# Self-propelled pallet wrapping robot

**Who and why**
- Regional medical and relief stores, which buy by tender and test each requirement at acceptance.
- Pallets are wrapped by hand where they stand. We need a battery-driven robot that circles a standing pallet and winds stretch film round it.

**Work**
- Loads from 600 x 600 mm in plan, up to 2,100 mm high; film down to 120 mm from the floor.
- 20 pallets of 1,200 x 1,000 mm an hour, with people about.
- Film stretched by at least 130%; pull on the load settable from 20 to 80 N.
- An 8-hour shift on one charge; recharged within 16 hours.
- 24 V on board, 950 W of installed motors.
- One person can move it, even with flat batteries.

**Size and delivery**
- Parked: 1,900 long, 1,400 wide, 2,900 mm high at most. Mass with film: 420 kg at most.
- Delivered through a doorway 2,100 mm high.
- Lifted from the side for delivery on forks 100 wide, 35 thick and 400 mm apart.

**Must fit**
- Film rolls 500 x 250 mm on a 76 mm core, 20 kg.
- 220 V, 50/60 Hz, by an IEC 60320 C20 inlet.

**Safety**
- Stops within 140 mm of its body touching a person.
- A break in the lifting drive must not drop the film roll.
- Nothing that comes down may crush a foot.
- Doesn't tip on a 5-degree slope.
- EN 415-6; openings to ISO 13857.

**Surroundings**
- Dry indoor concrete, 5 to 40 °C.

**Making**
- 200 a year, by a sheet-metal and machine shop. No dies or moulds made for this product.

The designer's answer:

**What the brief comes down to**

The film must travel from near the floor to above 2,100 mm, so a 20 kg roll rides high on a narrow machine. The load cases are a hard stop with the roll at the top, a break in the lifting drive, and a person in the way.

**Following a load of any shape**

1. **The load steers the robot.** A scanner with a steering motor would have to map every load. Instead, a soft 375 mm wheel on an arm rolls along the load and turns the front wheels. A spring draws the steering toward the load: 747 N x 59 mm gives 44 N m. Along a straight side the wheel touches 335 mm ahead of the kingpin, so it presses with 131 N. The steering turns 55 degrees right and 60 left; a 600 mm pallet needs about 46 right. A damper slows the arm if it is let go.

2. **The rear wheels drive.** A driven front wheel would feed its torque into steering that must obey the feeler wheel alone. A bought 400 W transaxle with a differential turns 240 mm wheels at 2,700 / 30 = 90 rpm, or 68 m/min. Its 36 N m gives 300 N at the tyres; rolling takes about 365 x 9.81 x 0.03 = 107 N. Its brake holds 5 x 30 / 0.12 = 1,250 N, against 312 N on a 5-degree slope. A knob at the rear frees the brake by hand.

3. **The weight goes low and forward.** Two 34 kg batteries stand ahead of the axle. With the carriage up, the centre of mass is estimated 159 mm ahead of the axle and 890 high.

**Raising the roll without dropping it**

4. **A chain lifts the carriage.** A 20 mm screw of 5 mm lead would need 1,080 rpm, but over 1,900 mm it whirls at about 670. An 08B chain on 17 teeth, with a 60:1 worm gearmotor, gives 25 x 17 x 12.7 = 5.4 m/min. Carriage, trolley and roll weigh about 78 kg, or 765 N; the drive is rated at 1,000 N. The stroke is 1,820 mm.

5. **The carriage hangs on its own catch.** The chain's pull holds a pawl clear. When the pull goes, a spring swings the pawl into a rack of 20 mm pitch in the mast. The 4.45 mm chain pin is in double shear: 765 / 31 mm² = 25 MPa. Its bending across the 18 mm between the cheeks governs, and has yet to be worked out.

6. **The mast is folded from 3 mm sheet.** Four acetal wheels run in two channel rails. In a stop at 3 m/s², the moment at the mast's foot is (78 x 1.7 + 64 x 1.1) x 3 = 610 N m. That puts about 2.3 kN in each rear M10 bolt. For delivery the mast hinges forward over the hood.

**Stretching film without crushing the load**

7. **Two geared rollers stretch it.** With a plain brake, the load would feel the whole stretching force, about 500 x 0.02 mm x 10 MPa = 100 N. Gears of 24 and 60 teeth make the second roller 2.5 times as fast: 150% stretch. A 200 W motor drives the fast roller at 375 rpm, or 82 m/min of film, more than the robot's top speed. Its rating there is 4.3 N m.

8. **A sprung arm sets the pull.** Its spring gives 1.6 to 11.3 N m on a lever of 120 to 130 mm, so 13 to 92 N. A sensor reads the arm and sets the motor's speed. A fixed exit roller keeps that lever nearly constant wherever the load lies.

**People near it**

9. **A spring-steel hoop is the bumper.** A push from the front or side moves its legs, and a vee cam on each opens a switch. At 38 m/min straight ahead the robot stops in 9 mm to trip, 44 in 70 ms of delay and 67 of braking at 3 m/s²: 120 mm. The tiller's knee then stands 123 behind the hoop, so this sets the speed among people. Faster travel is allowed only in closed areas, and slower there with the carriage high or the steering turned right.

10. **The carriage guards its own hazards.** A loose plate under it and its film roll presses at least one of two switches when it meets a foot; lowering and travel stop. Sheet closes the driven rollers in, with slots of about 7 mm for film going in and 12 coming out. A switch watches the threading door.

**Power and leads**

11. The stop button, bumper, door, foot guard and brake lever go to one safety relay with two channels each. The tiller's leads pass through the hollow kingpin. Others climb inside the mast, with a slack loop for lowering it, and a cable chain feeds the carriage through one plug.

**Making 200 a year without dies**

- Chassis, mast, trolley and carriage: S235 sheet and plate, laser-cut, folded and welded, then powder coated. The body's band is in two lengths to pass the press brake.
- Hood, covers and boxes: 1.5 and 2 mm DC01, folded.
- Pins, posts, journals and housings: turned or sawn from bar.
- Plates of the catch: S355. Pawl and keeper are drilled in line after welding.
- Hoop: spring strip, cut flat and rolled.
- Driven film rollers: steel tubes with pressed journals and polyurethane sleeves.
- Gears: hobbed, steel pinion against acetal wheel.
- Bought: transaxle, gearmotors, wheels, bearings, chain, belt, damper, batteries and electronics.

**Putting it together**

1. Weld and coat the frames.
2. Screw the transaxle under the chassis; fit its wheels.
3. Fit kingpin, steering, spring, damper, arm, tiller and hoop.
4. Build the lift in the mast, with the trolley entered from below.
5. Pin the mast to its hinge and bolt it down on its two dowels.
6. Hang the carriage on two studs by keyholes, then fit its four screws and guards.
7. Fit electrics, batteries, leads, covers and hood.

For service, the hood opens past the tiller, the chain guard comes out in two lengths, and the chain is tightened from under the mast's foot.

**Check against the brief**

- 600 mm loads: steering has 9 degrees to spare; to be tested.
- Film height: met, 95 to 2,415 mm.
- 20 pallets an hour: estimated 25 without the slower turns below, and about 20 with them: a lap of about 10 m has 2π x 0.73 = 4.6 m of turns, which at 25 m/min make it 20 s instead of 16. That leaves no margin: laps and film handling for each pallet have to be worked out before release; to be tested.
- 130% stretch: met, 150% by the gears.
- Pull of 20 to 80 N: met by calculation, 13 to 92 N.
- 8-hour shift: to be tested. 24 V x 110 Ah allows a mean of 330 W at full discharge; the mean draw must first be worked out.
- Recharge: 110 Ah / 12 A is 9.2 hours, which leaves 6.8 of the 16 for losses and the taper; to be tested.
- 24 V and 950 W: met, 400 + 350 + 200 W.
- Moved by one person, batteries flat: about 107 N plus the transaxle's drag, and 44 / 0.53 = 83 N sideways at the lowered tiller's grips to hold the steering straight against its spring; to be tested. Whether the spring needs a release has to be settled before that.
- Parked size: met, 1,715 x 1,239 x 2,607 mm with the steering straight; shorter and narrower on its right stop, where it rests. The feeler's bumper has to keep within the 185 mm of length and 161 of width that remain.
- Mass: estimated 365 kg; to be weighed.
- Doorway: met, about 680 mm high with the mast lowered. Carriage and tiller must come off first.
- Forks: met, with ways 134 and 121 wide, 41 high and 410 apart. With no load beside it the feeler arm rests at its right stop, so set the wheel low, under the fork tips, and lift from the left. Lift only in the delivery state: with the carriage on and up, the centre of mass lies behind the middle of the rear fork. So each end of the rear way is shut by a screwed cover with a sign that says so; the two come off only for lifting.
- Film roll and mains inlet: met, with 75 mm hubs for the 76 mm core, room for 500 x 250 mm, and a C20 inlet to a 220 V, 50/60 Hz charger.
- Stop in 140 mm: 120 calculated straight ahead, to be tested; only 3 mm then remain before the tiller. With the carriage up, 3 m/s² takes a tyre friction of about 0.7, which must be measured. Missed in tight turns: with the steering 46 degrees right, the tiller's knee stands only about 40 mm behind the hoop, which must be widened round the tiller's swing until it leaves 123 there too. The hoop's front then also moves 1.9 times as fast as the drive axle, and at 38 m/min would need about 220. So the PLC slows the robot as it steers, to 33 m/min at 25 degrees, 25 at 46, 21 at the right stop and 19 at the left one; at 46 degrees that gives 9 + 1.9 x (29 + 29) = 119 mm. The feeler wheel leads the hoop by 118 mm with the steering straight, by more when it turns left, and has no switch; it relies on its soft tyre and yielding steering. That is a miss too: the hoop passes 246 mm to the left of the wheel, so a person whom only the wheel meets doesn't stop the robot at all; the wheel needs a switched bumper ahead of it, whose stop has to be worked out and which adds to the length. It must also cover the arm and the body's right side, which stands 64 mm outside the hoop; on the left the body stands out 16 and the guard under the film roll 38, so the hoop must be widened there too.
- Break in the lifting drive: the pawl is there to catch it; the blow on pawl, pin and rack is still to be calculated, and the drop is to be tested.
- Feet: guarded under the carriage and the film roll; to be tested. The roll comes down to 95 above the floor and overhangs the carriage's base by up to about 60 mm, so the guard reaches 3 mm past the roll's edge. A push there tilts it about its two far pins until it meets the base, and lifts a switch by 9 x 129 / 396 = 2.9 mm; 1 opens it.
- 5-degree slope: estimated 10; to be tested.
- EN 415-6 and ISO 13857: to be assessed on the first machine. Slots of 7 and 12 mm ask for 20 and 100 mm to the nips behind them; check that in the model before release.
- Dry concrete, 5 to 40 °C: not shown; the makers of batteries, drives and electronics have to confirm their ratings.

**To be done next**

1. Draw the feeler's bumper and the wider hoop; the model below has neither yet.
2. Measure the stop, straight, turning and just as it turns in, and lower the speeds if it is longer than calculated.
3. Release the model only with both in place.

design.py (build123d, millimetres) builds the pieces and their assembly, and ends with product, the parts list, where each made piece names the folder of its shop programs. Its other words: bodies: what moves as one, the first standing still; joins: how the copies of a body hold; joints: a tree, each at 0 in the pose drawn; stops: copies that meet at the end of a range; loops: pins that close a linkage; couples: gears, screws, belts and cables; followers: pushed along until they touch; rolls: how it runs on the floor; springs: their two ends; cables: drawn only; order: each copy with the way it comes from, and how far; show: about six seconds of the product at work; along: threaded on before the wire is fixed; carries: the load of its use; yearly: how many are made in a year; spec: the ratings, loads, sizes and flows of such a product; drives: what moves each axis; tools: tool points with their payload. Part 1 of 6:

FILE: design.py
"""Self-propelled pallet wrapping robot. x runs to the rear from the drive axle, +y to the feeler's side, z up."""
from math import acos, asin, atan2, cos, degrees, dist, hypot, pi, radians, sin, sqrt, tan

from build123d import *


UP, DOWN, REAR, FRONT, RIGHT, LEFT = (0, 0, 1), (0, 0, -1), (1, 0, 0), (-1, 0, 0), (0, 1, 0), (0, -1, 0)
SIDES = (-1, 1)
CUT = Mode.SUBTRACT
PITCH = {3: 0.5, 4: 0.7, 5: 0.8, 6: 1, 8: 1.25, 10: 1.5, 12: 1.75}  # ISO 261 coarse threads
CLEAR = {3: 3.4, 4: 4.5, 5: 5.5, 6: 6.6, 8: 9, 10: 11, 12: 13}  # ISO 273 clearance holes
CLINCH = {3: (4.2, 6.3, 1.5), 4: (5.4, 7.9, 2), 5: (6.4, 8.7, 2), 6: (8.7, 11, 4)}  # self-clinching nuts: hole, body, height
PRESS = 0.02  # bearing seats are this much under size
KEY_PLAY = 0.06  # DIN 6885, D10 in the hub
PANEL_HOLE = 22.3  # IEC 60947-5-1 buttons and lamps

# Body
HALF, TOP_HALF, NOSE_HALF = 330, 290, 95
X_NOSE, X_BROW, X_CREASE, X_SEAM, X_REAR = -835, -812, -550, -145, 125
Z_FLOOR, Z_DECK, Z_SEAM, Z_NOSE, Z_BROW, Z_CREASE, Z_TOP, Z_UPSTAND = 30, 210, 310, 345, 378, 382, 445, 525
WALL, SKIN, THIN, CHEEK, NOSE_DECK, REAR_DECK = 4, 2, 1.5, 6, 10, 10
INSIDE, Z_TRAY, X_BULKHEAD, X_BACK, Z_UNDER = HALF - WALL, Z_FLOOR + WALL, X_SEAM - WALL, X_REAR - SKIN, Z_TOP - REAR_DECK
FORK_FRONT, FORK_REAR, FORK_H, FORK_T = -690, -273, 41, 3
WAY_COVER, WAY_SCREWS = (-281, -147, 204, 270), [(-255, 262), (-165, 262)]  # x, x, z, z of the rear way's covers; x, z
HOOP_WINDOW, TRAY_LIP = (186, 50, 175), 8  # inner edge, z, z
WEB_Z, WEB_FLANGE = (39, 208), 26  # the side webs carry the axle cheeks on into the tray's walls
COVER_GAP, COVER_LOW, ARCH_R, UPSTAND_HOLE = 138, 180, 120, (155, 508)
COVER_SCREWS, COVER_STAY = [(200, 240), (200, 400)], (312, 345)  # y, z
HANDLE_X, GAUGE_X, LAMP_X, INLET_X, CHARGE_X, INLET_Z = -460, -98, -22, -432, -355, 266
HANDLE, GAUGE, INLET = (115, 60, 92, 38, 22), (64, 36, 52, 24, 40), (40, 46, 27, 34, 28)  # bezel, cut-out, depth
CHARGE_BEZEL = (48, 30)
HINGE_Y, HINGE_L, HINGE_LEAF, HINGE_R, HINGE_T, HINGE_HOLES = 198, 40, 19, 4, 3, [(12, -11), (12, 11)]
X_HOOD_END = X_SEAM - 1
HOOD_AXIS = (X_SEAM - 0.5, 0, Z_TOP + HINGE_R)
LATCH_X, LATCH_DEPTH, LATCH_BARREL, KEEPER_T = -775, 30, 20, 3
STRUT_FOOT, STRUT_HEAD, STRUT_Y, STRUT_LONG = (-200, 280), (-475, 362), 314.5, 485  # x, z
FORK_W, FORK_DEEP, FORK_WALL = 25, 30, 5  # the strut's forks

# Drive axle
WHEEL_R, WHEEL_W, WHEEL_RIM, WHEEL_Y, HUB_D, HUB_L = 120, 60, 80, 260, 60, 70
AXLE_D, SHAFT_D, AXLE_CHEEK_Y, SADDLE_Y = 40, 25, 247, 238
SADDLE_L, SADDLE_W, SADDLE_T, SADDLE_BOLT = 110, 30, 15, 38
Z_SADDLE = WHEEL_R + AXLE_D / 2
MOTOR_AT = (-70, 85)  # from the axle
RELEASE_AT = (-278, 300)  # y, z of the knob that frees the brake by hand
RELEASE_R, RELEASE_SWITCH = 64, (20, 56, 11)  # the cable's pull, from the brake's axis; the lever's switch: width, reach, thickness

# Batteries and electrics
BATTERY, BATTERY_X, BATTERY_POST_X, BATTERY_GAP = (110, 395, 286), -412, 124, 3  # front-terminal blocks, ahead of the rear fork
STRAP_W, FOAM_T, FOAM_GAP = 40, 10, 7  # the strap squeezes its foam by 30%
POLE, POLE_CAP = (28, 172), (34, 14)  # from the battery's middle; the capped poles lie 135 from the strap
CHARGER, CHARGER_AT, EARTH_AT = (160, 80, 70), (-400, -252), (-298, -225)
GLANDS, GLAND_L = {"mains": (-1, 22), "output": (1, -22), "signals": (1, 22)}, 14  # the charger's end, y
X_PLATE, PLATE_T, PLATE_Y, PLATE_Z, PLATE_SPACER = X_BULKHEAD - 8, 4, 275, (264, 432), 8
PLATE_SCREWS = [(s * 262, z) for s in SIDES for z in (277, 346)]
HARNESS_HOLE = (8, 398, 44)  # y, z, diameter
MODULES = {  # y, z, width, height, depth, fins, terminals
    "PLC": (-190, 392, 132, 70, 60, 0, 18), "Converter": (76, 396, 60, 55, 30, 5, 5), "Fuse holder": (158, 396, 50, 30, 35, 0, 2), "Contactor": (236, 394, 44, 66, 56, 0, 4),
    "Travel driver": (165, 304, 140, 68, 45, 12, 8), "Lift driver": (15, 304, 110, 68, 35, 9, 8), "Stretch driver": (-115, 304, 100, 68, 35, 8, 8),
    "Terminal rail": (-216, 304, 44, 50, 40, 0, 5), "Fuse box": (160, 359, 64, 26, 30, 0, 8), "Safety relay": (52, 353, 90, 26, 60, 0, 14),
    "Yaw sensor": (-216, 343, 36, 22, 24, 0, 3)}
EAR = 10  # each module's mounting ears
ISOLATOR_AT, ISOLATOR_D, ISOLATOR_L, ISOLATOR_FLANGE = (-400, 260), 50, 49, (64, 4)  # x, z on the right band
ISOLATOR_SCREWS = [(a * 26, b * 26) for a in SIDES for b in SIDES]
BOARD, BOARD_AT, BOARD_HOLES, BOARD_POST = (70, 62, 1.6), (-66, 390), [(a * 30, b * 26) for a in SIDES for b in SIDES], 8
BOARD_TERMINALS = {name: (9 * SIDES[k % 2], 24 * SIDES[k // 2]) for k, name in enumerate(("supply", "release", "coil", "brake"))}

# Bumper hoop. A push of 80 N from the front or the side moves its legs, and either way a vee cam presses a switch open; steel stops take the load
HOOP_R, HOOP_AT, HOOP_Z, HOOP_H, HOOP_T, HOOP_END = 290, (-870, -24), 67, 90, 2, -390
HOOP_Y = [HOOP_AT[1] + s * (HOOP_R - HOOP_T) for s in SIDES]  # the legs' inner faces
HOOP_SCREWS = [(HOOP_END - 18, HOOP_Z + z) for z in (20, 70)]
HOOP_PLAY, HOOP_STOP = 6, (40, 120)  # each way at the front wall; the inner stop's width and top
BUMPER_SWITCH_X, SWITCH_SHELF, SWITCH_ROLLER = -525, 180, 8
CAM_Z, CAM_D, CAM_L, CAM_VEE, CAM_DEPTH, CAM_FLANK = 140, 25, 32, 18, 3.5, 30

# Steering, from the kingpin's axis
X_KINGPIN, STEER_RANGE = -755, (-55, 60)  # further right the arm would meet the tray; a 600 mm pallet needs -46
FRONT_R, FRONT_W, FRONT_Y = 90, 45, 62
BRACKET_X, BRACKET_HALF, BRACKET_T, BRACKET_Z, BRACKET_TOP = (-125, 40), 50, 8, (68, 183), 193
KINGPIN_BEARING, KINGPIN_Z, HOUSING_D = (30, 62, 16), (203, 282), 80  # 6206
KINGPIN_FLANGE, KINGPIN_PCD, FLANGE_T = 116, 98, 8
LEVER_Z, LEVER_T, LEVER_R, LEVER_W, LEVER_ANGLE, KINGPIN_THREAD, KINGPIN_FLATS = 285, 10, 60, 32, 35, 20, 17
STOP_D, STOP_R, STOP_L, STOP_EAR, EAR_VANE = 20, 85, 15, (28, 100), 36
CORNER_R, CORNER_ANGLE, SENSOR_GAP = 80, 55, 2  # the corner switch sees the right ear from 25 degrees right to the stop
SPRING_Z, SPRING_ANCHOR, ANCHOR_FOOT_T = 334, (180, -270), 8
ANCHOR_POST, LEVER_POST, DANCER_POST = (25, 18, 7), (22, 14, 7), (10, 6, 5)  # diameter, neck and groove for a spring's hook
POST_TOP, DAMPER_SLEEVE, DAMPER_TRAVEL = 367, 10.5, (-58, 52)  # the damper lies over the spring, on the same posts
BUFFER_D, BUFFER_Z, SHELF_Z = 30, 174, 152
BUFFER_H, BUFFER_NUT, BUFFER_STUD = 40, 6.8, 20  # it reaches the tiller, which rests clear of the opening hood
ARM_W, ARM_H, ARM_WALL, ARM_FOOT, ARM_ROOT_X = 40, 30, 2.5, 10, -101
ARM = {"root": (127, 66, 0), "link": (148, 133, 0), "run": (137, 114, 0), "riser": (115, 114, 53), "tip": (270, 114, 0)}  # length, heading, slope
ARM_HOLES = (30, 55, 80)  # along the run
ARM_SCREWS = [(-110, 146), (-60, 146), (-60, 124)]
FEELER_D, FEELER_W, FEELER_Z, FEELER_RIM, FEELER_HUB, FEELER_TOP, FEELER_BACK = 375, 105, 123, 95, (135, 236), 410, 22
FEELER_HOLE = 20.5  # in the arm and the collar, for the plated pin of drawn bar

# Tiller, from its pivot
TILLER_AT, TILLER_W, TILLER_WALL, TILLER_R, TILLER_AHEAD = (-153, 0, 92), 40, 2, 120, 16
TILLER_LEAN, TILLER_BACK, TILLER_START, TILLER_KNEE, TILLER_UPPER = 19, 15, 28, 305, 417
TILLER_DOWN, TILLER_STOP_R = 33, 45  # pulled down, it clears the hoop on either lock
TAIL_L, TAIL_W, TAIL_ANGLE = 63, 20, -65
TILLER_HOOK, TILLER_ANCHOR, HOOK_PIN, CROSS_PIN = (20, 38), (25, 135), 10, 14
HEAD_X, HEAD_HALF, HEAD_H = (-42, 52), (18, 48), 78  # front, rear
BAR_AT, BAR_D, GRIP_D, GRIP_L, GRIP_END = (16, 48), 16, 21, 116, 185
HEAD_BUTTON, REVERSE_Z, BUTTON_DEPTH = (-21, 32), 20, 38

# Mast
MAST_X, MAST_HALF, MAST_T, MAST_LIP, MAST_TOP, FOOT_T, FOOT_HALF = (-30, 120), 95, 3, 28, 2605, 10, 135
Z_MAST, MAST_IN, X_MAST_IN = Z_TOP + FOOT_T, MAST_HALF - MAST_T, MAST_X[0] + MAST_T
MAST_BOLTS = [(x, s * 119) for x in (20, 100) for s in SIDES]
MAST_DOWELS, DOWEL, DOWEL_PROUD = [(60, s * 119) for s in SIDES], (8, 20), 4  # they bring the rails in line
CAP_HOLE = (45, 0, 40)  # x, y, diameter
FOLD_AT, LUG_R, LUG_T = (-54, 465), 22, 8
RAIL_W, RAIL_LEG, RAIL_ENDS = 56, 28, (114, 2561)
X_RAIL = MAST_X[1] - MAST_T - RAIL_W / 2
TOP_BOX_X, TOP_BOX_Z, TOP_BARS = -152, (2210, 2602), (2226, 2586)
RED_Z, RED_H, RED_SLANT, RED_HALF = 1342, 520, 21, 89
RED_SCREWS = [(s * 78, RED_Z - s * RED_SLANT * 78 / RED_HALF + dz) for s in SIDES for dz in (14, RED_H / 2, RED_H - 14)]
LIGHT_X, LIGHT_Z, LIGHT_W, LIGHT_H = 102, (2312, 2584), 22, 18
MOTOR_HOLE, LIGHT_HOLE = (-62, 2300), (100, 2576)  # cable ways
MAST_HOLE = (-15, 2305, 6)  # x, z, diameter; in the left side
BOX_X, BOX_Z, BOX_SPLIT, BOX_FACE, BOX_HINGES, BOX_HOLE = (-35, 140), (1198, 1660), -120.5, -146, (1264, 1591), (20, 1400)
BOX_SCREWS = [(x, z) for x in (-5, 45) for z in (1225, 1635)]
STRIP, STRIP_AT = (110, 26, 20, 0, 10), (-12, 1320)  # terminal strip
STRIP_SCREWS = [(STRIP_AT[0], STRIP_AT[1] + s * (STRIP[0] + EAR) / 2) for s in SIDES]
SCREEN_AT, SCREEN, SCREEN_SCREWS = (52, 1521), (132, 200, 108, 172), [(a * 59, b * 92) for a in SIDES for b in SIDES]
BUTTONS = {"green": [(19, 1355), (19, 1298)], "yellow": [(68, 1355), (19, 1241)], "key": [(68, 1298)], "lamp": [(100, 1391)], "stop": [(68, 1241)]}

# Lift. ISO 606 chain 08B-1
CHAIN_PITCH, CHAIN_ROLLER, CHAIN_H, CHAIN_IN, CHAIN_OUT, CHAIN_PINS, CHAIN_LINKS, SPROCKET_TEETH = 12.7, 8.51, 11.8, 7.75, 14.5, 17, 332, 17
X_CHAIN, Z_DRIVE, DOUBLER = 15, 2520, 6
SPROCKET_R = CHAIN_PITCH / 2 / sin(pi / SPROCKET_TEETH)
CHAIN_RUN = (CHAIN_LINKS - SPROCKET_TEETH) / 2 * CHAIN_PITCH
Z_IDLER = Z_DRIVE - CHAIN_RUN
GEARBOX_SCREWS = [(a * 31, b * 31) for a in SIDES for b in SIDES]
TENSION_Y, TENSION_Z, CARRIER_T, TAKE_UP, TENSION_SLOT = 45, 492, 8, (4, 22), 10
JACK_AT, JACK_LUG_Z, JACK_TONGUE = (-9, -22), 479, (12, 14)  # the screw that draws the idler down, from under the mast's foot
LIFT_RANGE, STOP_BUFFER, STOP_BAR_T = (-430, 1390), 25, 8
TROLLEY_X, TROLLEY_HALF, TROLLEY_T, TROLLEY_Z, TROLLEY_AXLES, TROLLEY_AXLE_D = (62, 150), 60.5, 5, (560, 1155), (585, 1130), 22
GUIDE_D, GUIDE_W, GUIDE_Y, GUIDE_BEARING = 49, 15, 65, (12, 32, 10)  # 6201
PAD_D, PAD_PLAY, PAD_WEAR = 36, 1, 3  # the screw's head lies so far under the pad's face
Z_ANCHOR, CHAIN_PIN, CHAIN_PIN_HOLE = Z_IDLER + 42 * CHAIN_PITCH, 4.45, 4.5
# The carriage hangs on the chain by its fall pawl. The chain's pull holds the pawl clear; without it, a spring swings the tip into the rack
PAWL_Y, PAWL_T, KEEPER_PLATE, PAWL_PIN, PAWL_BOSS, PAWL_SWING = 60, 8, 5, 14, 22, 8
PAWL_TIP, PAWL_HOOK, PAWL_POST, PAWL_HOOK_D = (18.5, -55), (12, 16), (10, 80), 6  # y, z from its pivot
ANCHOR_T, ANCHOR_EDGES, ANCHOR_HALF, ANCHOR_END, ANCHOR_WEB_Z = 8, (-14, 18), 30, 94, -16
RACK_T, RACK_ROOT, RACK_DEPTH, RACK_PITCH, RACK_TEETH = 6, 5, 6, 20, (-22, 71)  # teeth below and above the pawl as drawn
# Cable chain: it hangs from the mast's front wall, and rises to the trolley behind the chain guard's flange
CABLE_CHAIN, CABLE_R, CABLE_Y, CABLE_ENDS, CABLE_LOW = (24, 19), 28, -62, (1840, 1080), 815  # width, height; z of the fixed and the moving end, and of the bight
CABLE_END, CABLE_SCREWS, CABLE_PAD, CABLE_ANGLE = (30, 65, 3), (40, 56), (20, 36, 6), (20, 4)  # link, length with its ear, ear's thickness
CHAIN_GUARD_X, CHAIN_GUARD_Y, CHAIN_GUARD_Z, CHAIN_GUARD_POSTS = 35, (-47, 44), (450, 1500, 2556), (1020, 1300, 1900, 2400)  # two lengths; each comes out to the rear while the trolley is at the other
NIP_GUARD, GUARD_FLOOR_X = (-11, 52, 570), 5  # x, y, z to which the guard boxes the lower sprocket in
LIMIT_X, LIMIT_Z = 51, [Z_ANCHOR + LIFT_RANGE[0] - 15, Z_ANCHOR + LIFT_RANGE[1] + 15]
HANG_SCREWS, PLUG_AT = [(y, z) for y in (-40, 2) for z in (610, 800)], (25, 985)  # a straight driver reaches them through the open door
HANG_STUDS, STUD, STUD_DROP = [(s * 35, 900) for s in SIDES], (8, 12, 20), 18  # the carriage hangs on them by keyholes; spigot, neck, head

# Carriage. The film runs in front of the entry roller, 150 degrees round the slow roller, 150 or more round the fast one, round the dancer's roller,
# and out round the fixed exit roller: so the film's pull has a lever of 120 to 130 on the dancer, wherever the load lies
CAR_X, CAR_Y, CAR_Z, CAR_T, BACK_T, POST_X, CAR_TOP = (150, 360), (-85, 176), (506, 1046), 6, 5, 209, 1158
Z_BASE, Z_PLATE = CAR_Z[0] - CAR_T, CAR_Z[1] + CAR_T
POST_SLOTS, BASE_HOLE = [(187, 992), (187, 697)], (280, -22, 40)
ROLL_AT, ROLL_D, ROLL_H, CORE_D, SPINDLE_TOP, TOP_HUB_L = (309, -224), 250, 500, 76, 880, 60
REEL_D, REEL_WALL, REEL_SPIGOT, LOW_HUB_L, HUB_RING = 50, 2, 15, 57, (86, 110)  # the hub drags on its ring, which brakes the roll
REEL_HUB_D, REEL_PLAY = CORE_D - 1, 2  # room for the nylon hubs to swell, in the core and under the spindle's washer
ROLLER_D, ROLLER_TUBE, ROLLER_WALL, ROLLER_BEARING = 70, 60, 3, (20, 47, 14)  # 6204
GEAR_SEAT = ROLLER_BEARING[0] - 0.05  # plated, it slides through the bearing, the pulley and the gears
PLUG_D, PLUG_L, PLUG_PRESS = 56, 25, 0.06  # the journals are pressed into the bored tube, against its shoulders
MODULE, PINION_TEETH, WHEEL_TEETH, GEAR_W, GEAR_Z, BACKLASH, GEAR_LINE = 2.5, 24, 60, 20, 1096, 0.2, 134
SLOW_AT = (278, 48)
HOUSING_H, HOUSING_PCD, HOUSING_FLANGE, BEARING_PROUD, BEARING_FLOAT = 15, 68, 82, 1, 1
LOW_SPIGOT, LOW_FLANGE_T, LOW_LIP = 54, 5, 2  # the lower housings stand on the base, so that its underside is flush
BELT_PITCH, BELT_TEETH, BELT_W, PULLEYS, BELT_Z = 5, 84, 15, (20, 32), 1080  # HTD 5M
TOP_LUGS, LUG_SIDE = [(CAR_X[0] + BACK_T + 10, y) for y in (-63, 58, 154)], 20
DOOR_AT, DOOR_X, DOOR_Z, DOOR_T, DOOR_POST_X, DOOR_BOLT = (344, 158), 358, (512, 1039), 3, 305, (380, -58)
DOOR_OPEN, DOOR_TAIL, DOOR_STOP_D = 100, 14, 14
BOLT_Z, BOLT_THREAD, BOLT_TRAVEL, BOLT_HOLE, RAMP_X, RAMP_EDGE, RAMP_ANGLE, RAMP_HALF = 524, 17, 5, 6.5, 404, 1, 20, 20
IDLER_AT, IDLER_D, IDLER_WALL, IDLER_SPACER, IDLER_BEARING = (278, -9), 32, 3, 2.5, (12, 28, 8)  # 6001
IDLER_Z, IDLER_SEAT = (DOOR_Z[0] + DOOR_T, DOOR_Z[1] - DOOR_T), 11.97
ROLLER_Z = (IDLER_Z[0] + IDLER_SPACER, IDLER_Z[1] - IDLER_SPACER)  # all five rollers stand 8 past each edge of the film
ROLL_Z, EXIT_RISE = (sum(ROLLER_Z) - ROLL_H) / 2, IDLER_Z[0] - CAR_Z[0]
# Guards close the driven rollers in: the film enters by a slot of 7, and leaves by one of 12 (ISO 13857)
ENTRY_AT, ENTRY_ANGLE, ENTRY_L, ENTRY_LIPS, ENTRY_TAB, ENTRY_SCREWS = (228, -82), 68, 75, (17, 10), (8, 54, 22), [(19, -13), (43, -13)]
LIP_AT, LIP_ANGLE, LIP_W = (308, -81), 110, 56  # on the door
RETURN_X, OUTLET_X, OUTLET_Y, OUTLET_TAB, OUTLET_SCREWS = 216, (221, 326), 157.5, (235, 255, 194), [(245, 173), (245, 186)]
EXIT_AT, EXIT_EAR, EXIT_NECK = (300, 280), 18, (235, 278)
DANCER_AT, DANCER_L, DANCER_ANGLE, DANCER_SWING, DANCER_T = (270, 146), 85, 45, 30, 5
VANE_ANGLE, VANE_R, VANE_W, VANE_T, VANE_STOP_R, VANE_ANCHOR, VANE_SENSOR = -15, 32, 16, 8, 22, (336, 56), (251, 158)
DANCER_HOOK = 12  # the spring's height on both its posts
SENSOR_FOOT, SENSOR_Z, SENSOR_T = [(328, 152), (328, 164)], 1086, 3
GUARD_T, GUARD_TRAVEL, GUARD_PIN_D, GUARD_WASHER_T, GUARD_PINS = 3, 9, 7.1, 1.2, [(225, -190), (355, -160), (318, 138), (172, 72)]
CRUSH_SWITCHES = [(215, -50), (316, 105)]  # a push anywhere lifts one of them by over 2, and 1 opens it
EYE_AT, COVER_TAB_X, COVER_TAB_Y = (330, 1112), 180, (-15, 45)


def polar(centre, radius, angle):
    return centre[0] + radius * cos(radians(angle)), centre[1] + radius * sin(radians(angle))


def at(point, z=UP, x=None):
    """The place of a piece whose own z runs along z."""
    return Location(Plane(origin=point, z_dir=z, x_dir=x))


def belt_centres(teeth, small, large):
    spare = teeth - (small + large) / 2
    return BELT_PITCH / 4 * (spare + sqrt(spare ** 2 - 2 * ((large - small) / pi) ** 2))


def arm_places():
    """Where each tube of the feeler arm starts."""
    point, places = Vector(ARM_ROOT_X, BRACKET_HALF + ARM_FOOT, BRACKET_TOP - ARM_H / 2), {}
    for name, (length, heading, slope) in ARM.items():
        places[name] = Pos(point) * Rot(0, 0, heading) * Rot(0, -slope, 0)
        point = (places[name] * Pos(length, 0, 0)).position
    return places


def chamfer_place(side, x):
    """On the sloping band between the body's side and its top."""
    return at((x, side * (HALF + TOP_HALF) / 2, (Z_CREASE + Z_TOP) / 2), (0, side * (Z_TOP - Z_CREASE), HALF - TOP_HALF), REAR)


def head_side(side, x, z):
    """On a slanted side of the tiller's head."""
    slope = (HEAD_HALF[1] - HEAD_HALF[0]) / (HEAD_X[1] - SKIN - HEAD_X[0])
    return at((x, side * (HEAD_HALF[0] + (x - HEAD_X[0]) * slope), z), (-slope, side, 0), (1, side * slope, 0))


# Worked out from the sizes above
FAST_AT = polar(SLOW_AT, MODULE * (PINION_TEETH + WHEEL_TEETH) / 2, GEAR_LINE)
BELT_C = belt_centres(BELT_TEETH, *PULLEYS)
STRETCH_AT = (FAST_AT[0], FAST_AT[1] - BELT_C)
STRETCH_SCREWS = [polar(STRETCH_AT, 33, 45 + 90 * k) for k in range(4)]
HOUSING_SCREWS = [polar((0, 0), HOUSING_PCD / 2, 120 * k) for k in range(3)]
DANCER_END = polar(DANCER_AT, DANCER_L, DANCER_ANGLE)
DOOR_STOP = polar(polar(DOOR_AT, 40, DOOR_OPEN - 90), DOOR_X - DOOR_AT[0] + DOOR_STOP_D / 2, DOOR_OPEN)
SHELF_EDGE = [(IDLER_AT[0] - 12, IDLER_AT[1] - 12), (DOOR_POST_X, CAR_Y[0])]  # of the door; it meets the shut stop
SHELF_ANGLE = degrees(atan2(SHELF_EDGE[0][1] - SHELF_EDGE[1][1], SHELF_EDGE[0][0] - SHELF_EDGE[1][0]))
SHUT_STOP = polar(polar(SHELF_EDGE[1], 20, SHELF_ANGLE), DOOR_STOP_D / 2, SHELF_ANGLE + 90)
DOOR_SENSOR = polar(polar(SHELF_EDGE[1], 35, SHELF_ANGLE), 5, SHELF_ANGLE - 90)  # just inside that edge, which leaves it within 2 degrees
ENTRY = Pos(*ENTRY_AT, 0) * Rot(0, 0, ENTRY_ANGLE)
NIP_SCREWS = [tuple((ENTRY * Pos(*p, 0)).position)[:2] for p in ENTRY_SCREWS] + OUTLET_SCREWS
GUARD_Z = Z_BASE - GUARD_TRAVEL - GUARD_T
CORNER_AT = polar((X_KINGPIN, 0), CORNER_R, CORNER_ANGLE)
VANE_CLEAR = degrees(asin((VANE_W / 2 + 5) / VANE_STOP_R))
VANE_STOPS = [polar(DANCER_AT, VANE_STOP_R, a) for a in (VANE_ANGLE - VANE_CLEAR, VANE_ANGLE + DANCER_SWING + VANE_CLEAR)]
STOP_CLEAR = degrees(asin((STOP_EAR[0] + STOP_D) / 2 / STOP_R))
STEER_STOPS = [polar((0, 0), STOP_R, end + s * (STOP_CLEAR - 90)) for end, s in zip(STEER_RANGE, SIDES)]
TILLER_STOP = polar(polar(TILLER_AT[::2], TILLER_STOP_R, TAIL_ANGLE + TILLER_DOWN), (TAIL_W + CROSS_PIN) / 2, TAIL_ANGLE + TILLER_DOWN + 90)
TILLER_FOOT = polar((0, 0), TILLER_AHEAD, 180 + TILLER_LEAN)
TILLER_PATH = [polar(TILLER_FOOT, s, 90 + TILLER_LEAN) for s in (TILLER_START, TILLER_KNEE)]
TILLER_PATH.append(polar(TILLER_PATH[1], TILLER_UPPER, 90 - TILLER_BACK))
STRUT_SHUT = dist(STRUT_FOOT, STRUT_HEAD)
STRUT_ARMS = [dist(HOOD_AXIS[::2], end) for end in (STRUT_FOOT, STRUT_HEAD)]
HOOD_OPEN = degrees(sum(s * acos((STRUT_ARMS[0] ** 2 + STRUT_ARMS[1] ** 2 - n ** 2) / (2 * STRUT_ARMS[0] * STRUT_ARMS[1])) for s, n in zip(SIDES, (STRUT_SHUT, STRUT_LONG))))
SLOPE = atan2(Z_TOP - Z_BROW, X_CREASE - X_BROW)
LATCH = at((LATCH_X, 0, Z_TOP - (X_CREASE - LATCH_X) * tan(SLOPE)), (-sin(SLOPE), 0, cos(SLOPE)), (-cos(SLOPE), 0, -sin(SLOPE)))
STEER = Pos(X_KINGPIN, 0, 0)
TILLER = STEER * Pos(TILLER_AT)
HEAD = TILLER * Pos(TILLER_PATH[2][0], 0, TILLER_PATH[2][1]) * Rot(0, TILLER_BACK, 0)
ARM_AT = arm_places()
FEELER_AT = tuple((STEER * ARM_AT["tip"] * Pos(ARM["tip"][0] - FEELER_BACK, 0, 0)).position)[:2]

# Screw places, seats and small sizes that pieces share
CHARGER_SCREWS = [(CHARGER_AT[0] + s * (CHARGER[0] + EAR) / 2, CHARGER_AT[1], Z_TRAY) for s in SIDES]
KINGPIN_SCREWS = [polar((0, 0), KINGPIN_PCD / 2, 45 + 90 * k) for k in range(4)]
Z_ANCHOR_FOOT = Z_DECK + FORK_H + FORK_T
KINGPIN_TOP = LEVER_Z + LEVER_T + 14
BOSS_HALF = BRACKET_HALF - BRACKET_T - 1.3
TAB_HOLE, TAB_T, HEAD_TABS = 13, 5, (-30, 30)
BOX_FRAME = [(BOX_X[0], BOX_Z[0]), (BOX_X[1], BOX_Z[0]), (BOX_X[1], BOX_Z[1]), (BOX_X[0], BOX_Z[1])]
BOX_LOCK, BOX_OPEN = (118, BOX_SPLIT - 9), 166.5  # the screw from below that shuts the door; the hinges fold to that angle
SPROCKET_HUB, SPROCKET_T = 24.4, 7.2
IDLER_POST = X_CHAIN - 9 - X_MAST_IN - CARRIER_T
GUIDE_SEAT = GUIDE_Y + GUIDE_W - GUIDE_BEARING[2]
GUIDE_PAD = MAST_IN - MAST_T - GUIDE_Y - GUIDE_W - PAD_PLAY
CLEVIS_GAP = CHAIN_PINS + 1  # the chain's room over its riveted pins
X_PAWL, X_KEEPER = X_CHAIN + CLEVIS_GAP / 2, X_CHAIN - CLEVIS_GAP / 2 - KEEPER_PLATE
PAWL_BOSS_L, PAWL_EYE = PAWL_T + CLEVIS_GAP + KEEPER_PLATE + 1, SPROCKET_R - PAWL_Y
X_ANCHOR, Y_ANCHOR = X_PAWL + PAWL_T + 0.5, TROLLEY_HALF - TROLLEY_T
PAWL_BITE = polar((PAWL_Y, Z_ANCHOR), hypot(*PAWL_TIP), degrees(atan2(*PAWL_TIP[::-1])) + PAWL_SWING)
RACK_Z = PAWL_BITE[1] - (MAST_IN - RACK_ROOT - PAWL_BITE[0]) * RACK_PITCH / RACK_DEPTH  # the tooth under the tip
CABLE_X = [X_MAST_IN + CABLE_PAD[2] + CABLE_CHAIN[1] / 2 + k * 2 * CABLE_R for k in (0, 1)]
Z_ROLLER = CAM_Z + CAM_D / 2 - CAM_DEPTH + SWITCH_ROLLER / 2 / cos(radians(CAM_FLANK))
HOUSING_HOLES = [(x + u, y + v, 0) for x, y in (SLOW_AT, FAST_AT) for u, v in HOUSING_SCREWS]
TOP_CABLE_HOLE = (170, 28)
Z_INNER, Z_KEY, KEY_L = Z_PLATE - BEARING_PROUD - BEARING_FLOAT + ROLLER_BEARING[2], 1091, 40
Z_LOW_BEARING = Z_BASE + LOW_LIP
VANE_Z = Z_PLATE + 1
SPIGOT_D, Z_TOP_HUB = REEL_D - 2 * REEL_WALL - 0.1, SPINDLE_TOP - TOP_HUB_L - REEL_PLAY  # bonded into the reel's tube


# Features

def block(x0, x1, y0, y1, z0, z1, mode=Mode.ADD):
    with Locations(((x0 + x1) / 2, (y0 + y1) / 2, (z0 + z1) / 2)):
        Box(abs(x1 - x0), abs(y1 - y0), abs(z1 - z0), mode=mode)


def rod(d, start, way, length, mode=Mode.ADD):
    with Locations(at(start, way)):
        Cylinder(d / 2, length, align=(Align.CENTER, Align.CENTER, Align.MIN), mode=mode)


def holes(d, way, centres, length=24):
    """Through holes; a tapped one has its thread's diameter."""
    with Locations(*[at(centre, way) for centre in centres]):
        Cylinder(d / 2, length, mode=CUT)


def window(place, width, height, depth=24, radius=2):
    with BuildSketch(Plane(place)) as shape:
        RectangleRounded(width, height, radius)
    extrude(shape.sketch, amount=depth / 2, both=True, mode=CUT)


def slot(place, length, width, depth=24):
    with BuildSketch(Plane(place)) as shape:
        SlotOverall(length, width)
    extrude(shape.sketch, amount=depth / 2, both=True, mode=CUT)


def plate(plane, thickness, corners, mode=Mode.ADD):
    """An outline on the plane, extruded along its normal. A corner's third number is its radius."""
    with BuildSketch(plane) as shape:
        Polygon(*[c[:2] for c in corners], align=None)
        for c in corners:
            if len(c) > 2:
                fillet(shape.vertices().sort_by_distance((*c[:2], 0))[0], c[2])
    extrude(shape.sketch, amount=thickness, dir=plane.z_dir, mode=mode)


def side_plate(thickness, corners):
    """An outline in x and z, centred on y = 0."""
    plate(Plane.XZ.offset(-thickness / 2), thickness, corners)


def both(corners, index=0):
    """A half outline and its mirror image."""
    return [*corners, *[tuple(-v if k == index else v for k, v in enumerate(c)) for c in corners[::-1]]]


def turned(profile, place=Location(), mode=Mode.ADD):
    """Revolves (diameter, z) corners about z. A third number is a chamfer."""
    with BuildSketch(Plane(place * Plane.XZ.location)) as section:
        Polygon(*[(p[0] / 2, p[1]) for p in profile], align=None)
        for p in profile:
            if len(p) > 2:
                chamfer(section.vertices().sort_by_distance((p[0] / 2, p[1], 0))[0], p[2])
    revolve(section.sketch, Axis(place.position, Plane(place).z_dir), mode=mode)


def tapped(d, depth, mouth, way):
    """A blind thread, with the tap drill's run-out and point."""
    core = round(d - PITCH[d] + 0.01, 1)
    floor = depth + 3 * PITCH[d]
    turned([(0, 0), (d, 0), (d, depth), (core, depth), (core, floor), (0, floor + 0.3 * core)], at(mouth, way), CUT)


def countersink(d, mouth, way):
    """For an ISO 10642 screw."""
    turned([(0, 0), (2.24 * d, 0), (CLEAR[d], (2.24 * d - CLEAR[d]) / 2), (CLEAR[d], 3 * d), (0, 3 * d)], at(mouth, way), CUT)


def key_seat(shaft, width, length, z):
    """DIN 6885 A, on the +x side."""
    depth = {5: 3, 6: 3.5, 8: 4}[width]
    slot(at((shaft / 2, 0, z), REAR, UP), length, width, 2 * depth)


def keyway(shaft, width):
    """DIN 6885, through a hub."""
    block(0, shaft / 2 + {5: 2.3, 6: 2.8, 8: 3.3}[width], -(width + KEY_PLAY) / 2, (width + KEY_PLAY) / 2, -200, 200, CUT)


def folded(t, r, inside, facets, reliefs=(), relief_r=3):
    """Folded sheet from its outer facets, each (the facet it is folded from, corners). The metal lies toward `inside` of the first. Other edges that meet are seams; reliefs are corners where folds meet."""
    rings = [[Vector(c) for c in corners] for _, corners in facets]
    sides = lambda ring: list(zip(ring, ring[1:] + ring[:1]))
    normal = lambda ring: sum((a.cross(b) for a, b in sides(ring)), Vector()).normalized()
    shares = lambda ring, a, b: any((p - a).length + (q - b).length < 0.01 for p, q in sides(ring))
    for ring, (parent, _) in zip(rings, facets):
        if normal(ring).dot(Vector(inside) - ring[0]) > 0 if parent is None else any(shares(rings[parent], a, b) for a, b in sides(ring)):
            ring.reverse()
    normals, trimmed, folds, solids = [normal(ring) for ring in rings], [], [], []
    for i, (ring, n) in enumerate(zip(rings, normals)):
        lines = []
        for k, (a, b) in enumerate(sides(ring)):
            along, back = (b - a).normalized(), 0
            for j in [j for j, other in enumerate(rings) if shares(other, b, a)]:
                half, convex = tan(radians(n.get_angle(normals[j])) / 2), n.cross(normals[j]).dot(along) > 0
                back = (r + t * convex) * half if i == facets[j][0] or j == facets[i][0] else t * convex * half + 0.25
                if j == facets[i][0]:
                    folds.append((i, k, j, next(m for m, (p, _) in enumerate(sides(rings[j])) if (p - b).length < 0.01), along, convex))
            lines.append((a + n.cross(along) * back, along))
        trimmed.append([p + u * ((q - p).cross(v).dot(n) / u.cross(v).dot(n)) for (p, u), (q, v) in zip(lines[-1:] + lines, lines)])
        solids.append(Solid.extrude(Face(Wire.make_polygon(trimmed[-1])), -n * t))
        for corner in reliefs:
            solids[-1] = solids[-1].cut(Solid.make_cylinder(relief_r, 4 * t, Plane(Vector(corner) - n * 2 * t, z_dir=n))).solid()
    for i, k, j, m, along, convex in folds:
        (a, b), (c, d) = sides(trimmed[i])[k], sides(trimmed[j])[m]
        start, end = max(a.dot(along), d.dot(along)), min(b.dot(along), c.dot(along))
        for corner in map(Vector, reliefs):
            aside, place = (corner - a).cross(along).length, corner.dot(along)
            if aside < relief_r:
                clear = sqrt(relief_r ** 2 - aside ** 2)
                start, end = (max(start, place + clear), end) if place < (start + end) / 2 else (start, min(end, place - clear))
        centre = a + along * (start - a.dot(along)) + normals[i] * (-r - t if convex else r)
        ways = [w * (1 if convex else -1) for w in (normals[i], (normals[i] + normals[j]).normalized(), normals[j])]
        inner, outer = ([centre + w * radius for w in ways] for radius in (r, r + t))
        rim = [Edge.make_three_point_arc(*inner), Edge.make_line(inner[2], outer[2]), Edge.make_three_point_arc(*outer[::-1]), Edge.make_line(outer[0], inner[0])]
        solids.append(Solid.extrude(Face(Wire(rim)), along * (end - start)))
    add(solids[0].fuse(*solids[1:]).clean())


def strip(t, r, inside, path, across):
    """Sheet that is folded along a path of points, and is as wide as the vector `across`."""
    path, across = [Vector(p) for p in path], Vector(across)
    folded(t, r, inside, [(k - 1 if k else None, [a, b, b + across, a + across]) for k, (a, b) in enumerate(zip(path, path[1:]))])


def pan(t, corners, depth, open_sides=()):
    """A face with flanges folded from its edges by the vector `depth`; the corners are welded."""
    corners, depth = [Vector(c) for c in corners], Vector(depth)
    flanges = [(0, [a, b, b + depth, a + depth]) for k, (a, b) in enumerate(zip(corners, corners[1:] + corners[:1])) if k not in open_sides]
    folded(t, t, corners[0] + depth, [(None, corners), *flanges])


def sleeve(outer, inner, length, edge=0.3):
    with BuildPart() as part:
        turned([(inner, 0), (outer, 0, edge), (outer, length, edge), (inner, length)])
    return part.part


def tube(outer, inner, length):
    with BuildPart() as part:
        rod(outer, (0, 0, 0), UP, length)
        if inner:
            rod(inner, (0, 0, 0), UP, length, CUT)
    return part.part


# Chassis: one MIG weldment

def make_tray():
    with BuildPart() as tray:
        path = [(X_CREASE, y, z) for y, z in both([(HALF, Z_FLOOR), (HALF, Z_DECK)][::-1])]
        strip(WALL, WALL, (0, 0, Z_DECK), path, (X_SEAM - X_CREASE, 0, 0))
        block(X_CREASE - TRAY_LIP, X_CREASE, 3 * WALL - HALF, HALF - 3 * WALL, Z_FLOOR, Z_TRAY)
        holes(4, UP, [*CHARGER_SCREWS, (*EARTH_AT, Z_FLOOR)])
        holes(12, UP, [(BATTERY_X, 0, Z_FLOOR)])  # drain
    return tray.part


def make_front_wall():
    """The outer edge of each window is the hoop's outer stop."""
    inner, z0, z1 = HOOP_WINDOW
    with BuildPart() as wall:
        plate(Plane.YZ, WALL, both([(INSIDE, Z_TRAY, WALL + 1), (INSIDE, Z_DECK)]))
        for y, s in zip(HOOP_Y, SIDES):
            outer = s * y + HOOP_T + HOOP_PLAY
            window(at((0, s * (inner + outer) / 2, (z0 + z1) / 2), REAR, RIGHT), outer - inner, z1 - z0)
    return wall.part


def make_side_web():
    """From the bulkhead, in line with an axle cheek, to the tray's wall."""
    height = WEB_Z[1] - WEB_Z[0]
    plan = [(X_BULKHEAD, AXLE_CHEEK_Y - WEB_FLANGE), (X_BULKHEAD, AXLE_CHEEK_Y), (FORK_REAR, INSIDE), (FORK_REAR - WEB_FLANGE, INSIDE)]
    with BuildPart() as web:
        strip(WALL, WALL, (X_CREASE, 0, 0), [(x, y, -height / 2) for x, y in plan], (0, 0, height))
    return web.part


def make_bulkhead():
    with BuildPart() as wall:
        plate(Plane.YZ, WALL, both([(INSIDE, Z_TRAY, WALL + 1), (INSIDE, Z_CREASE - 2), (TOP_HALF - 4, Z_TOP - 3)]))
        holes(HARNESS_HOLE[2], REAR, [(0, *HARNESS_HOLE[:2])])
        holes(CLINCH[6][0], REAR, [(0, y, z) for y, z in PLATE_SCREWS])
        holes(CLEAR[5], REAR, [(0, s * COVER_STAY[0], COVER_STAY[1]) for s in SIDES])
    return wall.part


def make_nose_deck():
    with BuildPart() as deck:
        plate(Plane.XY, NOSE_DECK, both([(X_CREASE, HALF), (X_NOSE, NOSE_HALF)], 1))
        holes(HOUSING_D + 0.4, UP, [(X_KINGPIN, 0, 0)])
        holes(8, UP, [(X_KINGPIN + x, y, 0) for x, y in KINGPIN_SCREWS])
        holes(12, UP, [(*CORNER_AT, 0)])
    return deck.part


def band(side):
    """Two pieces, to pass the brake; they are butt-welded just right of the nose."""
    plan = both([(X_SEAM, HALF), (X_CREASE, HALF), (X_NOSE, NOSE_HALF)], 1)
    run = Vector(X_NOSE - X_CREASE, NOSE_HALF - HALF).normalized()
    edge, square = Vector(X_CREASE, HALF) + run * ((FORK_FRONT - X_CREASE) / run.X), Vector(run.Y, -run.X) * 10
    seam = Vector(X_NOSE, NOSE_HALF) - run * 30
    opening = [tuple(edge + square)[:2], (X_CREASE, HALF + 20), (X_CREASE + 6, HALF + 20), (X_CREASE + 6, HALF - 20), tuple(edge - square)[:2]]
    with BuildPart() as part:
        strip(WALL, WALL, (X_SEAM, 0, 0), [(x, y, Z_DECK) for x, y in plan], (0, 0, Z_SEAM - Z_DECK))
        for s in SIDES:  # fork openings
            plate(Plane.XY, Z_DECK + FORK_H, [(x, s * y) for x, y in opening], CUT)
            block(FORK_REAR, 0, s * (HALF - 10), s * (HALF + 10), 0, Z_DECK + FORK_H, CUT)
        window(at((INLET_X, -HALF, INLET_Z), LEFT, REAR), *INLET[2:4])
        holes(PANEL_HOLE, LEFT, [(CHARGE_X, -HALF, INLET_Z)])
        holes(CLEAR[8], RIGHT, [(STRUT_FOOT[0], HALF, STRUT_FOOT[1])])
        holes(ISOLATOR_D + 1, RIGHT, [(ISOLATOR_AT[0], HALF, ISOLATOR_AT[1])])
        holes(4, RIGHT, [(ISOLATOR_AT[0] + u, HALF, ISOLATOR_AT[1] + v) for u, v in ISOLATOR_SCREWS])
        holes(4, RIGHT, [(x, s * HALF, z) for s in SIDES for x, z in WAY_SCREWS])
        plate(Plane.XY, Z_TOP, [tuple(seam + square)[:2], tuple(seam - square)[:2], (X_CREASE, 0), (0, 0), (0, 2 * HALF), (X_CREASE, 2 * HALF)], Mode.INTERSECT if side > 0 else CUT)
    return part.part


def make_left_band():
    return band(-1)


def make_right_band():
    return band(1)


def make_fork_channel():
    reach = lambda x: HALF - 8.5 + (x - X_CREASE) * (HALF - NOSE_HALF) / (X_CREASE - X_NOSE)
    ends, top = (FORK_FRONT - FORK_T, X_CREASE - FORK_T), Z_DECK + FORK_H + FORK_T
    with BuildPart() as channel:
        pan(FORK_T, both([(x, reach(x), top) for x in ends], 1), (0, 0, Z_DECK - top), (0, 2))
    return channel.part


def make_lifting_pocket():
    """The rear fork's way, right through the body."""
    top, ends = Z_DECK + FORK_H + FORK_T, (FORK_REAR - FORK_T, X_BULKHEAD)
    with BuildPart() as pocket:
        pan(FORK_T, both([(x, INSIDE, top) for x in ends], 1), (0, 0, Z_DECK - top), (0, 2))
    return pocket.part


def make_rear_deck():
    with BuildPart() as deck:
        plate(Plane.XY, REAR_DECK, both([(X_SEAM, TOP_HALF - 3), (X_BACK - 1, TOP_HALF - 3, 3), (X_BACK - 1, MAST_IN), (X_MAST_IN, MAST_IN, 5)], 1))
        holes(10, UP, [(x, y, 0) for x, y in MAST_BOLTS])
        holes(DOWEL[0], UP, [(x, y, 0) for x, y in MAST_DOWELS])
        holes(4, UP, [(HOOD_AXIS[0] + u, s * HINGE_Y + v, 0) for s in SIDES for u, v in HINGE_HOLES])
    return deck.part


def make_mast_cheek():
    low = RAIL_ENDS[0] - STOP_BAR_T - 4
    with BuildPart() as cheek:
        side_plate(CHEEK, [(X_SEAM, Z_UNDER), (X_BACK - WALL, Z_UNDER), (X_BACK - WALL, low), (40, low, 5), (40, 280, 30), (X_SEAM, 280)])
    return cheek.part


def make_axle_cheek():
    with BuildPart() as cheek:
        side_plate(CHEEK, [(X_SEAM, Z_UNDER), (X_BACK - WALL, Z_UNDER), (X_BACK - WALL, Z_SADDLE + SADDLE_T), (-SADDLE_L / 2 - 20, Z_SADDLE + SADDLE_T, 20),
                           (X_SEAM + 20, WEB_Z[0], 5), (X_SEAM, WEB_Z[0])])
        window(at((-10, 0, 320), LEFT, REAR), 150, 130, radius=20)
    return cheek.part


def make_rear_plate():
    with BuildPart() as rear:
        plate(Plane.YZ, WALL, [(MAST_IN, COVER_LOW), (AXLE_CHEEK_Y + 10, COVER_LOW, 5), (AXLE_CHEEK_Y + 10, Z_UNDER), (MAST_IN, Z_UNDER)])
        holes(CLINCH[6][0], REAR, [(0, y, z) for y, z in COVER_SCREWS])
    return rear.part


def make_axle_saddle():
    with BuildPart() as saddle:
        block(-SADDLE_L / 2, SADDLE_L / 2, -SADDLE_W / 2, SADDLE_W / 2, 0, SADDLE_T)
        holes(10, UP, [(s * SADDLE_BOLT, 0, 0) for s in SIDES], 2 * SADDLE_T)
    return saddle.part


def rail(length):
    """The channel that two guide wheels run in, its back on y = 0."""
    with BuildPart() as channel:
        strip(MAST_T, MAST_T, (0, -1, 0), [(x, y, 0) for x, y in both([(RAIL_W / 2, -RAIL_LEG), (RAIL_W / 2, 0)])], (0, 0, length))
    return channel.part


def make_stub_rail():
    return rail(Z_TOP - RAIL_ENDS[0])


def make_stop_bar():
    with BuildPart() as bar:
        plate(Plane.XY, STOP_BAR_T, [(*c, 4) for c in both([(RAIL_W / 2, -MAST_IN), (RAIL_W / 2, MAST_IN)])])
        holes(8, UP, [(0, 0, 0)])
    return bar.part


def make_deck_lug():
    foot = Z_TOP - FOLD_AT[1]
    with BuildPart() as lug:
        side_plate(LUG_T, both([(LUG_R, foot), (LUG_R, LUG_R, LUG_R - 2)]))
        holes(12.4, RIGHT, [(0, 0, 0)])
    return lug.part


def make_kingpin_housing():
    seat, width, low, high = KINGPIN_BEARING[1] - PRESS, KINGPIN_BEARING[2], Z_DECK - NOSE_DECK, KINGPIN_Z[1]
    with BuildPart() as housing:
        turned([(HOUSING_D, low, 1), (HOUSING_D, Z_DECK), (KINGPIN_FLANGE, Z_DECK), (KINGPIN_FLANGE, Z_DECK + FLANGE_T, 1), (HOUSING_D, Z_DECK + FLANGE_T), (HOUSING_D, high, 1),
                (seat, high, 0.5), (seat, high - width), (55, high - width), (55, KINGPIN_Z[0] + width), (seat, KINGPIN_Z[0] + width), (seat, low, 0.5)])
        holes(CLEAR[8], UP, [(x, y, Z_DECK) for x, y in KINGPIN_SCREWS])
    return housing.part


def make_steering_stop():
    return tube(STOP_D, 0, STOP_L)


def spring_post(d, neck, groove, height, top=0):
    """A post with a groove for a spring's hook at that height."""
    low, high = height - groove / 2, height + groove / 2
    with BuildPart() as post:
        turned([(0, 0), (d, 0), (d, low), (neck, low), (neck, high), (d, high), (d, top or high + 4.5, 1), (0, top or high + 4.5)])
        if top:
            tapped(8, 16, (0, 0, top), DOWN)
    return post.part


def make_anchor_foot():
    """Long toward the spring, and along the fork channel's leg."""
    with BuildPart() as foot:
        plate(Plane.XY, ANCHOR_FOOT_T, [(22, -42, 5), (22, 95, 5), (-50, 95, 5), (-50, 16, 5)])
    return foot.part


def make_anchor_post():
    return spring_post(*ANCHOR_POST, *[z - Z_ANCHOR_FOOT - ANCHOR_FOOT_T for z in (SPRING_Z, POST_TOP)])


def make_battery_post():
    with BuildPart() as post:
        rod(16, (0, 0, 0), UP, BATTERY[2] + FOAM_GAP)
        tapped(8, 16, (0, 0, BATTERY[2] + FOAM_GAP), DOWN)
    return post.part

def make_battery_strap():
    with BuildPart() as strap:
        plate(Plane.XY, WALL, [(*c, 8) for c in both([(s * (BATTERY_POST_X + 12), STRAP_W / 2) for s in SIDES], 1)])
        holes(CLEAR[8], UP, [(s * BATTERY_POST_X, 0, 0) for s in SIDES])
    return strap.part


def make_battery_foam():
    with BuildPart() as foam:
        Box(2 * BATTERY[0], STRAP_W, FOAM_T, align=(Align.CENTER, Align.CENTER, Align.MAX))
    return foam.part


def make_battery_corner():
    with BuildPart() as corner:
        plate(Plane.XY, CHEEK, [(0, 0), (-50, 0), (-50, 8), (8, 8, 4), (8, -50), (0, -50)])
    return corner.part


def make_latch_keeper():
    seat, x = LATCH * Pos(0, 0, -LATCH_DEPTH), X_NOSE + WALL
    tip = (seat * Pos(-22, 0, 0)).position
    with BuildPart() as keeper:
        strip(KEEPER_T, KEEPER_T, (X_CREASE, 0, 0), [(x, -20, 275), (x, -20, tip.Z - (tip.X - x) * tan(SLOPE)), (tip.X, -20, tip.Z)], (0, 40, 0))
        slot(seat, 22, 9)
    return keeper.part


def make_strut_fork():
    with BuildPart() as fork:
        block(-14, FORK_DEEP - 14, -FORK_W, 0, -12, 12)
        block(-14, FORK_DEEP - 14 - FORK_WALL, FORK_WALL - FORK_W, -FORK_WALL, -12, 12, CUT)
        holes(CLEAR[8], RIGHT, [(0, 0, 0)], 3 * FORK_W)
    return fork.part


# Bumper

def make_hoop():
    end = HOOP_END - HOOP_AT[0]
    with BuildPart() as hoop:
        with BuildSketch():
            Circle(HOOP_R)
            Circle(HOOP_R - HOOP_T, mode=CUT)
            Rectangle(HOOP_R, 2 * HOOP_R, align=(Align.MIN, Align.CENTER), mode=CUT)
            with Locations(*[(end / 2, s * (HOOP_R - HOOP_T / 2)) for s in SIDES]):
                Rectangle(end, HOOP_T)
        extrude(amount=HOOP_H)
        holes(CLEAR[6], RIGHT, [(x - HOOP_AT[0], 0, z - HOOP_Z) for x, z in (*HOOP_SCREWS, (BUMPER_SWITCH_X, CAM_Z))], 3 * HOOP_R)
    return hoop.part


def make_hoop_bracket():
    top = HOOP_Z + HOOP_H
    with BuildPart() as bracket:
        side_plate(CHEEK, [(HOOP_END + dx, *z) for dx, *z in ((-55, Z_TRAY), (15, Z_TRAY), (0, top, 4), (-36, top, 4), (-36, HOOP_Z - 5))])
        holes(CLEAR[6], RIGHT, [(x, 0, z) for x, z in HOOP_SCREWS])
    return bracket.part


def make_nut_plate():
    with BuildPart() as nut:
        side_plate(CHEEK, [(HOOP_SCREWS[0][0] + dx, HOOP_Z + dz, 3) for dx, dz in both([(15, 0), (15, HOOP_H)])])
        holes(6, RIGHT, [(x, 0, z) for x, z in HOOP_SCREWS])
    return nut.part


def make_hoop_stop():
    width, top = HOOP_STOP
    with BuildPart() as stop:
        plate(Plane.YZ, CHEEK, both([(width / 2, Z_TRAY), (width / 2, top, 6)]))
    return stop.part


def make_bumper_cam():
    """From the hoop's leg inward. Its land lifts the roller by less than the switch's travel."""
    half = CAM_DEPTH / tan(radians(CAM_FLANK))
    with BuildPart() as cam:
        turned([(0, 0), (CAM_D, 0, 0.5), (CAM_D, CAM_VEE - half), (CAM_D - 2 * CAM_DEPTH, CAM_VEE), (CAM_D, CAM_VEE + half), (CAM_D, CAM_L, 1), (0, CAM_L)])
        tapped(6, 12, (0, 0, 0), UP)
    return cam.part


def make_switch_bracket():
    with BuildPart() as bracket:
        plate(Plane.XY, WALL, both([(X_CREASE + WALL - BUMPER_SWITCH_X, 18), (15, 18, 4)], 1))
        holes(12.5, UP, [(0, 0, 0)])
    return bracket.part


def make_bumper_switch():
    """About its roller, which rests in the cam's vee; two nuts set it to open after a lift of 0.5."""
    with BuildPart() as switch:
        rod(SWITCH_ROLLER, (-2, 0, 0), REAR, 4)
        turned([(0, 1), (9, 1), (9, 16), (12, 16), (12, 38), (0, 38)])
        block(-9, 9, -25, 25, 38, 62)
    return switch.part


# Hood and covers

def make_hood():
    point = lambda x, y, z: [(x, s * y, z) for s in SIDES]
    rear_top, rear_crease, rear_low = point(X_HOOD_END, TOP_HALF, Z_TOP), point(X_HOOD_END, HALF, Z_CREASE), point(X_HOOD_END, HALF, Z_SEAM)
    top, crease, low = point(X_CREASE, TOP_HALF, Z_TOP), point(X_CREASE, HALF, Z_CREASE), point(X_CREASE, HALF, Z_SEAM)
    nose, chin = point(X_NOSE, NOSE_HALF, Z_NOSE), point(X_NOSE, NOSE_HALF, Z_SEAM)
    lean = (Vector(crease[1]) - Vector(top[1])).cross(Vector(nose[1]) - Vector(top[1]))
    brow = point(X_BROW, TOP_HALF - (lean.X * (X_BROW - X_CREASE) + lean.Z * (Z_BROW - Z_TOP)) / lean.Y, Z_BROW)
    facets = [(None, [*rear_top, *top[::-1]]), (0, [*top, *brow[::-1]]), (1, [*brow, *nose[::-1]]), (2, [*nose, *chin[::-1]])]
    for k in (0, 1):
        first = len(facets)
        facets += [(0, [rear_top[k], top[k], crease[k], rear_crease[k]]), (first, [rear_crease[k], crease[k], low[k], rear_low[k]]),
                   (1, [top[k], brow[k], nose[k], crease[k]]), (first + 2, [crease[k], nose[k], chin[k], low[k]])]
    with BuildPart() as hood:
        folded(SKIN, SKIN, (X_CREASE, 0, 0), facets, top + brow)
        for s in SIDES:
            window(chamfer_place(s, HANDLE_X), *HANDLE[2:4])
        holes(16.3, Plane(LATCH).z_dir, [LATCH.position])
        holes(6, (Z_NOSE - Z_BROW, 0, X_BROW - X_NOSE), [((X_NOSE + X_BROW) / 2, 72, (Z_NOSE + Z_BROW) / 2)], 10)
        holes(CLINCH[4][0], UP, [(HOOD_AXIS[0] - u, s * HINGE_Y + v, Z_TOP) for s in SIDES for u, v in HINGE_HOLES])
        holes(CLEAR[8], RIGHT, [(STRUT_HEAD[0], HALF, STRUT_HEAD[1])], 10)
    return hood.part
